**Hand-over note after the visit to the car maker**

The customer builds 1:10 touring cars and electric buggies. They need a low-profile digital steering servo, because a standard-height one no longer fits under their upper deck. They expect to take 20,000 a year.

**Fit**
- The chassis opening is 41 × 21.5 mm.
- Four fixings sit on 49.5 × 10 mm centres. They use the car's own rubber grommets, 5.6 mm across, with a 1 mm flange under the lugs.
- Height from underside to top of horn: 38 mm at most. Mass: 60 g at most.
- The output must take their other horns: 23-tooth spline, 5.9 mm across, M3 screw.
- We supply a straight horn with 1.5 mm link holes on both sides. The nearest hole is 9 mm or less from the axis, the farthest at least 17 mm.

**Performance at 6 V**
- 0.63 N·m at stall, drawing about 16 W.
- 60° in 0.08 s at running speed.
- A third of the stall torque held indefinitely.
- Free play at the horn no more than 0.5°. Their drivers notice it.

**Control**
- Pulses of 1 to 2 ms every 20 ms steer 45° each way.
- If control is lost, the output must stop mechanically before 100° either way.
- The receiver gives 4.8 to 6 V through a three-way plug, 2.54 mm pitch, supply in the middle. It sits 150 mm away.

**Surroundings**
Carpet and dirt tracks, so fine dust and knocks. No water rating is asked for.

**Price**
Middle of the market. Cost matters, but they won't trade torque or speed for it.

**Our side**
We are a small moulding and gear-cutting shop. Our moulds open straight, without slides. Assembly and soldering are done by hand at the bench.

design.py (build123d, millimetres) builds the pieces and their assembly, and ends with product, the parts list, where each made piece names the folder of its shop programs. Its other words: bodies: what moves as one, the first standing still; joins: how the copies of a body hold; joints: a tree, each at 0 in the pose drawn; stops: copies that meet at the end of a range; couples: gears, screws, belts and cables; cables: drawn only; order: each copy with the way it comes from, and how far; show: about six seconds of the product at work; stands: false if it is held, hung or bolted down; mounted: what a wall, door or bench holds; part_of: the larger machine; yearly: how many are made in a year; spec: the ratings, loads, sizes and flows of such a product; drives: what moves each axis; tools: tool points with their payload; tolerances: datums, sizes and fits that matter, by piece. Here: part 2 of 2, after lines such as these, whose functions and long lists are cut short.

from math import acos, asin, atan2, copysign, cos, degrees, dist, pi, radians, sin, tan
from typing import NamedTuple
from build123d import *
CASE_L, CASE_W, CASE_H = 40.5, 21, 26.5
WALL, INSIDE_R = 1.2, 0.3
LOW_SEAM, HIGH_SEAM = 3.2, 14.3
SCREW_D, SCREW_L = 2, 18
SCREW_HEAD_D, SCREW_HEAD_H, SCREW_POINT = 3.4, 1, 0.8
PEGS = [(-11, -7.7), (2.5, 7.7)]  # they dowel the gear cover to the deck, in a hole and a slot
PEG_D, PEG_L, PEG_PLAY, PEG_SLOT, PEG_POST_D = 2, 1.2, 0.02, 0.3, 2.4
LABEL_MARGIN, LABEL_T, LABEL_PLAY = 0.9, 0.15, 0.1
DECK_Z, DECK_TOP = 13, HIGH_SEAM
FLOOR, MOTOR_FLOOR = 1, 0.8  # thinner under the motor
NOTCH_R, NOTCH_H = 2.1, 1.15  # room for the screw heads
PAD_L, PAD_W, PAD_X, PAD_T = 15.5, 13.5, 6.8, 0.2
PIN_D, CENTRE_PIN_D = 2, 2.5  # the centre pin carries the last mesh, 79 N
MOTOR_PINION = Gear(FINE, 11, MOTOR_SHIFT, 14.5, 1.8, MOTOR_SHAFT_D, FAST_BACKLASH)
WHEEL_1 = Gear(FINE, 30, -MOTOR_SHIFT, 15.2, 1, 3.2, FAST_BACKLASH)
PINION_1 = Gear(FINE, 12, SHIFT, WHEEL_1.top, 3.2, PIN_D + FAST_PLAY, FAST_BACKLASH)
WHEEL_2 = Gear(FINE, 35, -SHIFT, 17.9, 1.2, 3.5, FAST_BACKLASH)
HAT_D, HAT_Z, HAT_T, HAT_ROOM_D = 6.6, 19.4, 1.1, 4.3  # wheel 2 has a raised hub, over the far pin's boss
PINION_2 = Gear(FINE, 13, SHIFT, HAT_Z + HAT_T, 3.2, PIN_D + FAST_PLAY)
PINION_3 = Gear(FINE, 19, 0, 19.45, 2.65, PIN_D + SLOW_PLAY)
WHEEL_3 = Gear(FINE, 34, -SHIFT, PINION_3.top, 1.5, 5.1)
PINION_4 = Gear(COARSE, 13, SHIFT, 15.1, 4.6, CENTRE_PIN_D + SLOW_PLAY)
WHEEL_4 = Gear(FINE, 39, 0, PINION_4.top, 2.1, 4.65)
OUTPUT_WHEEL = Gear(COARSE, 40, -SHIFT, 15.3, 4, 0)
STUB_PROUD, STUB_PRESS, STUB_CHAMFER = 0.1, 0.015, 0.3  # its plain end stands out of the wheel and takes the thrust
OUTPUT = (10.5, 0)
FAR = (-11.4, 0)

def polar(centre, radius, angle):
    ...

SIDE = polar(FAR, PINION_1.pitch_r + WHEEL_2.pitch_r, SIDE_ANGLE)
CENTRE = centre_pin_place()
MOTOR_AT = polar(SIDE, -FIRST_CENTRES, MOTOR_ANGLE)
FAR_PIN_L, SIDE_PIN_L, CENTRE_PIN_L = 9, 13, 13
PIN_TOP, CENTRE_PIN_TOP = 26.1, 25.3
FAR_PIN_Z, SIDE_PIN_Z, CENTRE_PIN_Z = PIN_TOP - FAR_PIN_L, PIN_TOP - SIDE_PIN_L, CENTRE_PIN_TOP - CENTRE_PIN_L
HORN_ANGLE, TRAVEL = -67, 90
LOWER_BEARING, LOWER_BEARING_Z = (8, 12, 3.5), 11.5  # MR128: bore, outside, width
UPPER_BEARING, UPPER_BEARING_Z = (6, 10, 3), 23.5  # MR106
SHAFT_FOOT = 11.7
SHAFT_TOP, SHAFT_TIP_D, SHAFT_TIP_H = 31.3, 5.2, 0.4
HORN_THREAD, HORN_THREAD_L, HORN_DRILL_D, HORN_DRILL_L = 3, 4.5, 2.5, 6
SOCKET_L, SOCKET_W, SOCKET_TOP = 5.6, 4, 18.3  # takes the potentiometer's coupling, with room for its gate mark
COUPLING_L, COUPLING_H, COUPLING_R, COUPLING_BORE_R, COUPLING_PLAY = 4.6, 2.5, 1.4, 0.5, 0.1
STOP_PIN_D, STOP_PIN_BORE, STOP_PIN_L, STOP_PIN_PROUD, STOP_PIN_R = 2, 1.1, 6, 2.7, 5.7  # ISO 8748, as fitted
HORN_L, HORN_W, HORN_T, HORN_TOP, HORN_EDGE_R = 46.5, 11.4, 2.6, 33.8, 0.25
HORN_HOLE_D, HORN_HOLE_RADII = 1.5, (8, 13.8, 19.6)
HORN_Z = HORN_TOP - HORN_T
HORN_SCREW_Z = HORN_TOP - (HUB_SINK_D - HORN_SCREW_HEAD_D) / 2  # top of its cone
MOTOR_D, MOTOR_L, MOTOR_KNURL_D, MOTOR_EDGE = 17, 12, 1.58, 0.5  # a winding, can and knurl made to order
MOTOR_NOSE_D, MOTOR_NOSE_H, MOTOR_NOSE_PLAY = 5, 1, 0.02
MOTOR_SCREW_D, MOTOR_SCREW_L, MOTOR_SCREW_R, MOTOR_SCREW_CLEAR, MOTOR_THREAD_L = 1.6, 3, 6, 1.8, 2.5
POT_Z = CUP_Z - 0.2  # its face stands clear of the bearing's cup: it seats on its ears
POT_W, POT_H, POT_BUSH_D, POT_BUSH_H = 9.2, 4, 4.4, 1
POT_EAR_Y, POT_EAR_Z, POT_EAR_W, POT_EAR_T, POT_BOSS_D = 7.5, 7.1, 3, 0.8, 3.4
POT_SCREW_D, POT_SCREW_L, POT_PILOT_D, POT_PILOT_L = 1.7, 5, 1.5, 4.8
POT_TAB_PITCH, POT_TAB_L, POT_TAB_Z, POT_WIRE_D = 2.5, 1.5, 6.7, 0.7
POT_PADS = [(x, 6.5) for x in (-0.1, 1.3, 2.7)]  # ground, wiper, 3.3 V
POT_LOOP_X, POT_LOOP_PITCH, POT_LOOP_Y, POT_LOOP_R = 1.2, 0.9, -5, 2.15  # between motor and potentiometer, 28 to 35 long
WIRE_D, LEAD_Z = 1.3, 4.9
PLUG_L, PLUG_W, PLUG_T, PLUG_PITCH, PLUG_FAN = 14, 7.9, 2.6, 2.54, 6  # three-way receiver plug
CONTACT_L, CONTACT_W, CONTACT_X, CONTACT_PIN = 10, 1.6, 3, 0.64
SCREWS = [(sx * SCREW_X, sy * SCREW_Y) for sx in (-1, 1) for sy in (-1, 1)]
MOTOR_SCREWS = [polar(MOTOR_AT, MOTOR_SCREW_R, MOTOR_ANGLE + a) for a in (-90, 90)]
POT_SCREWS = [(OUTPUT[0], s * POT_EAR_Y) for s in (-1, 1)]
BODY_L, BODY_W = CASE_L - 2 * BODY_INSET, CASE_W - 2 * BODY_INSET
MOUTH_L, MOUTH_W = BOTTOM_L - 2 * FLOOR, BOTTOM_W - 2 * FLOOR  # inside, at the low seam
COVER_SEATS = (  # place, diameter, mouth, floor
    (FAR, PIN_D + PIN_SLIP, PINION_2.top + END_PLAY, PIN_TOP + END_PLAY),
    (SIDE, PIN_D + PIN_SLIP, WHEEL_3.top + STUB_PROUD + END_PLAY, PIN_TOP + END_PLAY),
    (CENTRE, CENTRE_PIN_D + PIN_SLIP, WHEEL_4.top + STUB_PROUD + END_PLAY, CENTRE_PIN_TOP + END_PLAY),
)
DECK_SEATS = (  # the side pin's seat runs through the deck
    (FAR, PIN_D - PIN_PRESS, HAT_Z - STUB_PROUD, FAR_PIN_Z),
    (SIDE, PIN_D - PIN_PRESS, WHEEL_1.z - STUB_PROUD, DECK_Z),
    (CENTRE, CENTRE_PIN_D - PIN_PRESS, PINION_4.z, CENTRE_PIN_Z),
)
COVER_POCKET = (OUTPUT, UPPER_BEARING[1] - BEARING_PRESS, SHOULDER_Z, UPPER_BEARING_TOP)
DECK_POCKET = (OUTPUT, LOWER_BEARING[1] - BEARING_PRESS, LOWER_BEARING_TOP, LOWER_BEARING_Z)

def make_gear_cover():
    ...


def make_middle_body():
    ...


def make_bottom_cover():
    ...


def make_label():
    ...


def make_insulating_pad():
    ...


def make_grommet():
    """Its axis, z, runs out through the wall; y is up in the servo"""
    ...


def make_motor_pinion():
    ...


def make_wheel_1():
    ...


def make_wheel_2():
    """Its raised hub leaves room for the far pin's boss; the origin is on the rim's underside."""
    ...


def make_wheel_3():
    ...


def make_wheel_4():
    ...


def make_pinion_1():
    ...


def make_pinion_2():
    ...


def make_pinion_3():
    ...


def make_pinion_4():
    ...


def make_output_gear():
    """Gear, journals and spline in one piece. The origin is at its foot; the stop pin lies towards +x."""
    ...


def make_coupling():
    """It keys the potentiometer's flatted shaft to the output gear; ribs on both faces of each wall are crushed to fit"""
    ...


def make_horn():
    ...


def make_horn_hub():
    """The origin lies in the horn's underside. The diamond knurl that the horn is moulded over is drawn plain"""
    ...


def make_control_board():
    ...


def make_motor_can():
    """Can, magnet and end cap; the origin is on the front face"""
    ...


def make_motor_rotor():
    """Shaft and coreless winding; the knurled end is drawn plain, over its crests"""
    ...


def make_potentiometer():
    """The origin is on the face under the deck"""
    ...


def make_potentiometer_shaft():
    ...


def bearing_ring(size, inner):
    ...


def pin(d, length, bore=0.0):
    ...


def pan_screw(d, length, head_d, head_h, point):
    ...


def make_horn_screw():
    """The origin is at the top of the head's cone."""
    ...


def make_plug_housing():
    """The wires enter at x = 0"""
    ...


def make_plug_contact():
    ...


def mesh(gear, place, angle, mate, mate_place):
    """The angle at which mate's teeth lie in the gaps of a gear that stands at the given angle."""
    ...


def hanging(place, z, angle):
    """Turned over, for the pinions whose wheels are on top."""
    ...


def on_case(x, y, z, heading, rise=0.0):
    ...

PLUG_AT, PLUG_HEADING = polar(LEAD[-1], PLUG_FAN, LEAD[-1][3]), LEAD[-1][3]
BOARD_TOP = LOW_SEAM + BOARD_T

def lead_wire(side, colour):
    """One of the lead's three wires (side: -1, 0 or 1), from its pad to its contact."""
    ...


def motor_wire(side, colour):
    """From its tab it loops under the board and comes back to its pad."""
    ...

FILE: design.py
def pot_wire(side, colour):
    """From its tab it runs to one wall, doubles back above itself and drops to its pad at the other."""
    tab, pad = (OUTPUT[0] - POT_W / 2 - POT_TAB_L, -side * POT_TAB_PITCH), POT_PADS[side + 1]
    x, r = POT_LOOP_X + side * POT_LOOP_PITCH, POT_LOOP_R
    way = [
        on_case(*tab, POT_TAB_Z, 180),
        on_case(x, tab[1] - (tab[0] - x) * 0.9, POT_TAB_Z, -90),
        on_case(x, POT_LOOP_Y, POT_TAB_Z, -90),
        on_case(x, POT_LOOP_Y - r, POT_TAB_Z + r, 0, 90),
        on_case(x, POT_LOOP_Y, POT_TAB_Z + 2 * r, 90),
        on_case(x, pad[1] - r, POT_TAB_Z + 2 * r, 90),
        on_case(x, pad[1], POT_TAB_Z + r, 0, -90),
        on_case(*pad, BOARD_TOP, 0, -90),
    ]
    return {"d": POT_WIRE_D, "finish": f"{colour} plastic", "through": way}


if __name__ == "__main__":
    output = Location((*OUTPUT, 0), HORN_ANGLE)
    plug = Location((*PLUG_AT, PLUG_T / 2), PLUG_HEADING)
    case_screw = pan_screw(SCREW_D, SCREW_L, SCREW_HEAD_D, SCREW_HEAD_H, SCREW_POINT)
    motor_screw = pan_screw(MOTOR_SCREW_D, MOTOR_SCREW_L, 3.2, 1.3, 0.3)
    pot_screw = pan_screw(POT_SCREW_D, POT_SCREW_L, 3.2, 1.4, 1.3)
    contact = make_plug_contact()
    # each gear's angle, stage by stage from the output
    turn_4 = mesh(OUTPUT_WHEEL, OUTPUT, HORN_ANGLE, PINION_4, CENTRE)
    turn_3 = mesh(WHEEL_4, CENTRE, turn_4, PINION_3, SIDE)
    turn_2 = mesh(WHEEL_3, SIDE, turn_3, PINION_2, FAR)
    turn_1 = mesh(WHEEL_2, FAR, turn_2, PINION_1, SIDE)
    turn_0 = mesh(WHEEL_1, SIDE, turn_1, MOTOR_PINION, MOTOR_AT)
    assembly = Compound(
        children=[
            Location() * make_middle_body(),  # Middle body-1
            Location() * make_gear_cover(),  # Gear cover-1
            Location() * make_bottom_cover(),  # Bottom cover-1
            *[Location((*p, NOTCH_H), (180, 0, 0)) * case_screw for p in SCREWS],  # Case screw
            Location((0, 0, CASE_H - LABEL_T)) * make_label(),  # Label-1
            Location((PAD_X, 0, FLOOR)) * make_insulating_pad(),  # Insulating pad-1
            Location((*MOTOR_AT, DECK_Z)) * make_motor_can(),  # Motor-1
            Location((*MOTOR_AT, DECK_Z)) * make_motor_rotor(),  # Motor rotor-1
            *[Location((*p, DECK_TOP)) * motor_screw for p in MOTOR_SCREWS],  # Motor screw, thread lock
            Location((*MOTOR_AT, MOTOR_PINION.z), turn_0) * make_motor_pinion(),  # Motor pinion-1
            Location((*FAR, FAR_PIN_Z)) * pin(PIN_D, FAR_PIN_L),  # Far pin-1
            Location((*SIDE, SIDE_PIN_Z)) * pin(PIN_D, SIDE_PIN_L),  # Side pin-1
            Location((*CENTRE, CENTRE_PIN_Z)) * pin(CENTRE_PIN_D, CENTRE_PIN_L),  # Centre pin-1
            Location((*SIDE, WHEEL_1.z), turn_1) * make_wheel_1(),  # First wheel-1
            Location((*SIDE, PINION_1.z), turn_1) * make_pinion_1(),  # First pinion-1
            Location((*FAR, WHEEL_2.z), turn_2) * make_wheel_2(),  # Second wheel-1
            Location((*FAR, PINION_2.z), turn_2) * make_pinion_2(),  # Second pinion-1
            hanging(SIDE, WHEEL_3.top, turn_3) * make_wheel_3(),  # Third wheel-1
            hanging(SIDE, PINION_3.top, turn_3) * make_pinion_3(),  # Third pinion-1
            hanging(CENTRE, WHEEL_4.top, turn_4) * make_wheel_4(),  # Fourth wheel-1
            hanging(CENTRE, PINION_4.top, turn_4) * make_pinion_4(),  # Fourth pinion-1
            output * Pos(0, 0, SHAFT_FOOT) * make_output_gear(),  # Output gear-1
            output * Pos(STOP_PIN_R, 0, OUTPUT_WHEEL.top + STOP_PIN_PROUD - STOP_PIN_L) * pin(STOP_PIN_D, STOP_PIN_L, STOP_PIN_BORE),  # Stop pin-1
            Location((*OUTPUT, LOWER_BEARING_Z)) * bearing_ring(LOWER_BEARING, inner=True),  # Lower bearing inner ring-1
            Location((*OUTPUT, LOWER_BEARING_Z)) * bearing_ring(LOWER_BEARING, inner=False),  # Lower bearing outer ring-1
            Location((*OUTPUT, UPPER_BEARING_Z)) * bearing_ring(UPPER_BEARING, inner=True),  # Upper bearing inner ring-1
            Location((*OUTPUT, UPPER_BEARING_Z)) * bearing_ring(UPPER_BEARING, inner=False),  # Upper bearing outer ring-1
            output * Pos(0, 0, HORN_Z) * make_horn_hub(),  # Horn hub-1
            output * Pos(0, 0, HORN_Z) * make_horn(),  # Horn-1
            output * Pos(0, 0, HORN_SCREW_Z) * make_horn_screw(),  # Horn screw-1
            Location((*OUTPUT, POT_Z)) * make_potentiometer(),  # Potentiometer-1
            output * Pos(0, 0, POT_Z) * make_potentiometer_shaft(),  # Potentiometer shaft-1
            output * Pos(0, 0, SOCKET_TOP - COUPLING_H) * make_coupling(),  # Potentiometer coupling-1
            *[Location((*p, POT_EAR_Z - POT_EAR_T), (180, 0, 0)) * pot_screw for p in POT_SCREWS],  # Potentiometer screw
            Location((0, 0, LOW_SEAM)) * make_control_board(),  # Control board-1
            Plane((MOUTH_L / 2, 0, LEAD_Z), x_dir=(0, 1, 0), z_dir=(1, 0, 0)).location * make_grommet(),  # Grommet-1
            plug * make_plug_housing(),  # Plug housing-1
            *[plug * Pos(CONTACT_X, s * PLUG_PITCH) * contact for s in (-1, 0, 1)],  # Plug contact
        ]
    )

UP, DOWN = [0, 0, 1], [0, 0, -1]
NYLON, ACETAL = "PA6-GF30", "acetal (POM)"
CASE_PLASTIC, CASE_COLOUR = "PBT-GF30", "#2b2a30 plastic"  # it doesn't swell, so the gears keep their centres
BRASS, STEEL, CASE_STEEL = "brass C360", "alloy steel 42CrMo4", "case-hardening steel 16MnCr5"
MOTOR = f"coreless DC motor 17 x 12, knurled shaft 1.5 (crests {MOTOR_KNURL_D} +-0.01), 6 V, 2 ohm, 18000 rpm, stall 9.3 mN m at 3 A, suppressed by a varistor ring"
POT = "servo potentiometer 5k linear, 220 deg, flatted 3 mm shaft"
PLUG = "servo lead plug, 3-way, 2.54 mm pitch, 3 A"
STALL_TORQUE, NEUTRAL = 0.63, -HORN_ANGLE
SEAT_POSITION, SEAT_BAND = 0.04, [-0.01, 0.01]  # the zone of each bored seat, and its size
STUB_POSITION, STUB_BAND = 0.02, [-0.005, 0.005]


def made(folder, material, finish):
    return {"folder": folder, "material": material, "finish": finish}


def bought(name, material, finish, grams, **more):
    return {"bought": name, "material": material, "finish": finish, "grams": grams, **more}


def thread(male, d, pitch, start, length):
    return {"male": male, "d": d, "pitch": pitch, "from": list(start), "to": [start[0], start[1], start[2] - length]}


def hinge(name, place, z):
    return {"name": name, "type": "hinge", "on": "case", "moves": name, "at": [*place, z], "axis": UP}


def stage(follows, drive, small, large, between):
    return {"follows": follows, "drive": drive, "ratio": -large.teeth / small.teeth, "between": between}


def seat(place, d, mouth, floor):
    return {"at": [*place, (mouth + floor) / 2], "d": d, "size": SEAT_BAND, "position": SEAT_POSITION}


def stub_fit(name, gear, mate, wheel_z):
    """A wheel is centred by the ground tips of its pinion's stub."""
    stub = {"d": 2 * gear.pitch_r, "at": [0, 0, -mate.width / 2], "size": STUB_BAND, "position": STUB_POSITION}
    return {f"{name} pinion": {"features": [stub]}, f"{name} wheel": {"features": [{**stub, "d": stub["d"] - STUB_PRESS, "at": [0, 0, wheel_z]}]}}


def put(*copies, way=UP, travel=20):
    return {"put": list(copies), "from": way, "travel": travel}


def compound_gear(name, way):
    return {"group": f"{name} gear", "steps": [{"put": [f"{name} pinion-1"]}, put(f"{name} wheel-1", way=way, travel=5)]}


product = {
    "name": "Low-profile digital steering servo",
    "yearly": 20000,
    "pieces": {
        "Gear cover": made("gear_cover", CASE_PLASTIC, CASE_COLOUR),
        "Middle body": made("middle_body", CASE_PLASTIC, CASE_COLOUR),
        "Bottom cover": made("bottom_cover", CASE_PLASTIC, CASE_COLOUR),
        "Horn": made("horn", NYLON, "#323236 plastic"),
        "Horn hub": made("horn_hub", BRASS, "brass"),
        "Label": made("label", "PET", "#141312 plastic"),
        "Insulating pad": made("insulating_pad", "PET", "white plastic"),
        "Grommet": made("grommet", "rubber NBR", "black rubber"),
        "Motor pinion": made("motor_pinion", BRASS, "brass"),
        "First wheel": made("wheel_1", BRASS, "brass"),
        "Second wheel": made("wheel_2", BRASS, "brass"),
        "Third wheel": made("wheel_3", STEEL, "steel"),
        "Fourth wheel": made("wheel_4", STEEL, "steel"),
        "First pinion": made("pinion_1", CASE_STEEL, "steel"),
        "Second pinion": made("pinion_2", CASE_STEEL, "steel"),
        "Third pinion": made("pinion_3", CASE_STEEL, "steel"),
        "Fourth pinion": made("pinion_4", CASE_STEEL, "steel"),
        "Output gear": {**made("output_gear", STEEL, "steel"), "threads": [thread(False, HORN_THREAD, 0.5, (0, 0, SHAFT_TOP - SHAFT_FOOT), HORN_THREAD_L)]},
        "Potentiometer coupling": made("coupling", ACETAL, "white plastic"),
        "Control board": made("control_board", "FR4", "green"),
        "Motor": bought(MOTOR, "steel", "nickel", 14, threads=[thread(False, MOTOR_SCREW_D, 0.35, (x - MOTOR_AT[0], y, 0), MOTOR_THREAD_L) for x, y in MOTOR_SCREWS]),
        "Motor rotor": bought(MOTOR, "copper", "copper", 1.9),
        "Potentiometer": bought(POT, "PBT", "black plastic", 1),
        "Potentiometer shaft": bought(POT, "brass", "nickel", 0.4),
        "Upper bearing inner ring": bought("ball bearing MR106ZZ 6 x 10 x 3", "bearing steel", "steel", 0.25),
        "Upper bearing outer ring": bought("ball bearing MR106ZZ 6 x 10 x 3", "bearing steel", "steel", 0.5),
        "Lower bearing inner ring": bought("ball bearing MR128ZZ 8 x 12 x 3.5", "bearing steel", "steel", 0.35),
        "Lower bearing outer ring": bought("ball bearing MR128ZZ 8 x 12 x 3.5", "bearing steel", "steel", 0.64),
        "Far pin": bought(f"hardened and ground straight pin {PIN_D} h5 x {FAR_PIN_L}", "bearing steel", "steel", 0.22),
        "Side pin": bought(f"hardened and ground straight pin {PIN_D} h5 x {SIDE_PIN_L}", "bearing steel", "steel", 0.32),
        "Centre pin": bought(f"hardened and ground straight pin {CENTRE_PIN_D} h5 x {CENTRE_PIN_L}", "bearing steel", "steel", 0.5),
        "Stop pin": bought("coiled spring pin 2 x 6, heavy duty, hardened, ISO 8748", "spring steel", "steel", 0.1),
        "Case screw": bought(f"thread-forming screw for plastics {SCREW_D} x {SCREW_L}, low pan head, cross recess", "steel", "blackened steel", 0.4, threads=[thread(True, SCREW_D, -0.6, (0, 0, 0), SCREW_L)]),
        "Potentiometer screw": {"bought": f"TAPPING {POT_SCREW_D}x{POT_SCREW_L}"},
        "Motor screw, thread lock": {"bought": f"ISO7045 M{MOTOR_SCREW_D}x{MOTOR_SCREW_L}"},
        "Horn screw": bought("countersunk cross-head screw M3 x 6, DIN 965, class 8.8, thread lock", "steel", "blackened steel", 0.4, threads=[thread(True, HORN_THREAD, 0.5, (0, 0, -1.4), 4.4)]),
        "Plug housing": bought(PLUG, "PBT", "#4b45b8 plastic", 0.3),
        "Plug contact": bought(PLUG, "phosphor bronze", "gold", 0.08),
    },
    "bodies": {
        "case": ["Middle body-1"],
        "output": [
            "Output gear-1", "Stop pin-1", "Lower bearing inner ring-1", "Upper bearing inner ring-1",
            "Potentiometer coupling-1", "Potentiometer shaft-1", "Horn hub-1", "Horn-1", "Horn screw-1",
        ],
        "gear 4": ["Fourth pinion-1", "Fourth wheel-1"],
        "gear 3": ["Third pinion-1", "Third wheel-1"],
        "gear 2": ["Second pinion-1", "Second wheel-1"],
        "gear 1": ["First pinion-1", "First wheel-1"],
        "rotor": ["Motor rotor-1", "Motor pinion-1"],
    },
    "joins": [
        *[[f"{n} wheel-1", f"{n} pinion-1", "press"] for n in ("First", "Second", "Third", "Fourth")],
        ["Motor pinion-1", "Motor rotor-1", "press"],
        ["Stop pin-1", "Output gear-1", "press"],
        *[[f"{n} pin-1", "Middle body-1", "press"] for n in ("Far", "Side", "Centre")],
        ["Lower bearing outer ring-1", "Middle body-1", "press"],
        ["Upper bearing outer ring-1", "Gear cover-1", "press"],
        ["Horn-1", "Horn hub-1", "overmould"],
        ["Label-1", "Gear cover-1", "glue"],
        ["Insulating pad-1", "Bottom cover-1", "glue"],
    ],
    # Pulses of 1 to 2 ms command the middle 90 degrees of the output's range.
    # Teeth and pins run in synthetic grease with PTFE, friction under 0.10, which is no piece
    "joints": [
        {**hinge("output", OUTPUT, UPPER_BEARING_Z), "range": [NEUTRAL - TRAVEL, NEUTRAL + TRAVEL]},
        hinge("gear 4", CENTRE, PINION_4.top),
        hinge("gear 3", SIDE, PINION_3.top),
        hinge("gear 2", FAR, PINION_2.z),
        hinge("gear 1", SIDE, PINION_1.z),
        hinge("rotor", MOTOR_AT, DECK_Z),
    ],
    "stops": [{"joint": "output", "at": NEUTRAL + s * TRAVEL, "between": ["Stop pin-1", "Gear cover-1"]} for s in (-1, 1)],
    "couples": [  # 131 : 1 in all
        stage("gear 4", "output", PINION_4, OUTPUT_WHEEL, ["Fourth pinion-1", "Output gear-1"]),
        stage("gear 3", "gear 4", PINION_3, WHEEL_4, ["Third pinion-1", "Fourth wheel-1"]),
        stage("gear 2", "gear 3", PINION_2, WHEEL_3, ["Second pinion-1", "Third wheel-1"]),
        stage("gear 1", "gear 2", PINION_1, WHEEL_2, ["First pinion-1", "Second wheel-1"]),
        stage("rotor", "gear 1", MOTOR_PINION, WHEEL_1, ["Motor pinion-1", "First wheel-1"]),
    ],
    # At stall 2.7 A (after lead, bridge and shunt) give 8.4 mN m x 131 x 0.72 = 0.79 N m, and 0.63 with friction at 0.17.
    # A third of the rating for good takes 0.7 A: 1 W in the winding, which rises about 55 K.
    # 18000 rpm gives 820 degrees a second, so 60 degrees take 0.08 s at running speed.
    "drives": [{"joint": "output", "by": ["Motor-1", "Motor rotor-1"], "rated": STALL_TORQUE / 3, "peak": STALL_TORQUE, "speed": 750, "brake": False}],
    # The payload is the link's sideways pull at stall in the outer hole, 32 N, and no carried mass
    "tools": [{"on": "Horn-1", "at": [*polar(OUTPUT, HORN_HOLE_RADII[-1], HORN_ANGLE), HORN_TOP], "payload_kg": 3.2}],
    # Supply: 4.8 to 6 V from the receiver, 2.7 A at stall, by the lead's red and black wires (22 AWG) to J1.
    # Logic: 3.3 V, 10 mA, from regulator U2 on the board.
    # Command: pulses of 1 to 2 ms by the blue wire, through J1 and R1 to controller U1.
    # Motor: MOSFET bridge Q1, Q2, Q4, Q5 (5 A; forward, reverse and brake), by two wires from pads M1.
    # Each leg has one line and its dead time in the gate network, so no state of the controller shorts the supply.
    # Potentiometer: 3.3 V, wiper and ground by three wires from pads RV1; U1 reads the wiper.
    # There is no holding brake, fan or stop button: cutting the supply removes the drive.
    # U1 reads shunt R8 and its own temperature: after 1 s of stall, or above 85 C, it cuts the current back to 0.7 A.
    # Its firmware, with the position loop and the neutral, is loaded at TP1 and is no part of this design.
    # The wires are soldered at both ends, or crimped in the plug; their bare ends are not drawn
    "cables": [
        *[lead_wire(side, colour) for side, colour in ((-1, "black"), (0, "red"), (1, "blue"))],
        *[motor_wire(side, colour) for side, colour in ((-1, "black"), (1, "red"))],
        *[pot_wire(side, colour) for side, colour in ((-1, "black"), (0, "white"), (1, "red"))],
    ],
    "order": [
        {"put": ["Middle body-1"]},
        put("Far pin-1", "Side pin-1", "Centre pin-1"),  # pressed in on an anvil under deck and hood
        put("Lower bearing inner ring-1", "Lower bearing outer ring-1"),
        put("Potentiometer-1", "Potentiometer shaft-1", way=DOWN),
        put("Potentiometer screw-1", "Potentiometer screw-2", way=DOWN),
        {"group": "motor", "steps": [{"put": ["Motor-1", "Motor rotor-1"]}, put("Motor pinion-1", travel=5)]},
        put("@motor", way=DOWN),
        put("Motor screw, thread lock-1", "Motor screw, thread lock-2"),
        compound_gear("First", DOWN),
        put("@First gear"),
        compound_gear("Second", DOWN),
        put("@Second gear"),
        {"group": "output", "steps": [{"put": ["Output gear-1"]}, put("Stop pin-1"), put("Potentiometer coupling-1", way=DOWN)]},
        put("@output"),
        compound_gear("Fourth", UP),
        put("@Fourth gear"),
        compound_gear("Third", UP),
        put("@Third gear"),
        {"group": "cover", "steps": [{"put": ["Gear cover-1"]}, put("Upper bearing inner ring-1", "Upper bearing outer ring-1", way=DOWN)]},
        put("@cover"),
        put("Control board-1", "Grommet-1", way=DOWN),  # the grommet is on the lead, and all wires are soldered, before they go in
        {"group": "bottom", "steps": [{"put": ["Bottom cover-1"]}, put("Insulating pad-1")]},
        put("@bottom", way=DOWN),
        put(*[f"Case screw-{n}" for n in (1, 2, 3, 4)], way=DOWN, travel=25),
        put("Label-1"),
        {"group": "horn", "steps": [{"put": ["Horn hub-1"]}, put("Horn-1")]},  # the horn is moulded round the hub
        put("@horn"),
        put("Horn screw-1"),  # tightened to 1 N m with the horn held, it clamps the hub against rocking
        put("Plug housing-1", "Plug contact-1", "Plug contact-2", "Plug contact-3"),  # it comes in with the lead and the board
    ],
    "show": [
        {"move": {"output": NEUTRAL}, "seconds": 0.9},
        {"move": {"output": NEUTRAL + 45}, "seconds": 0.6},
        {"move": {"output": NEUTRAL - 45}, "seconds": 0.9},
        {"move": {"output": NEUTRAL + TRAVEL - 2}, "seconds": 1.3},
        {"move": {"output": NEUTRAL - TRAVEL + 2}, "seconds": 1.7},
        {"move": {"output": 0}, "seconds": 0.6},
    ],
    "part_of": "radio-controlled car",
    "stands": False,
    "mounted": ["Gear cover-1"],
    # Centres are held within 0.04. A mesh closes by 0.055 (fast stages 0.08) before it binds, and keeps a contact ratio over 1.2.
    "tolerances": {  # from the seam, the output's axis and the far pin
        "Middle body": {
            "datums": [[0, BODY_W / 2 - WALL / 3, HIGH_SEAM], [*OUTPUT, LOWER_BEARING_Z + 1], [*FAR, FAR_PIN_Z + 1]],
            "features": [
                *[seat(*bore) for bore in (DECK_POCKET, *DECK_SEATS)],
                seat(MOTOR_AT, MOTOR_NOSE_D + MOTOR_NOSE_PLAY, DECK_Z, DECK_TOP),
                seat(PEGS[0], PEG_D + PEG_PLAY, DECK_TOP, DECK_Z),
            ],
        },
        "Gear cover": {
            "datums": [[0, CASE_W / 2 - WALL / 2, HIGH_SEAM], [*OUTPUT, UPPER_BEARING_Z + 1], [*FAR, PIN_TOP - 1]],
            "features": [
                *[seat(*bore) for bore in (COVER_POCKET, *COVER_SEATS)],
                *[seat(place, PEG_D, HIGH_SEAM, HIGH_SEAM - PEG_L) for place in PEGS],
            ],
        },
        **stub_fit("First", PINION_1, WHEEL_1, WHEEL_1.width / 2),
        **stub_fit("Second", PINION_2, WHEEL_2, HAT_Z + HAT_T / 2 - WHEEL_2.z),
        **stub_fit("Third", PINION_3, WHEEL_3, WHEEL_3.width / 2),
        **stub_fit("Fourth", PINION_4, WHEEL_4, WHEEL_4.width / 2),
    },
    "spec": {
        "size": [None, None, HORN_TOP],
        "grams": 50,
        "volts": 6,
        "watts": 16,  # at stall
        "loads": [{"joint": "output", "newton_metres": STALL_TORQUE}],
    },
}
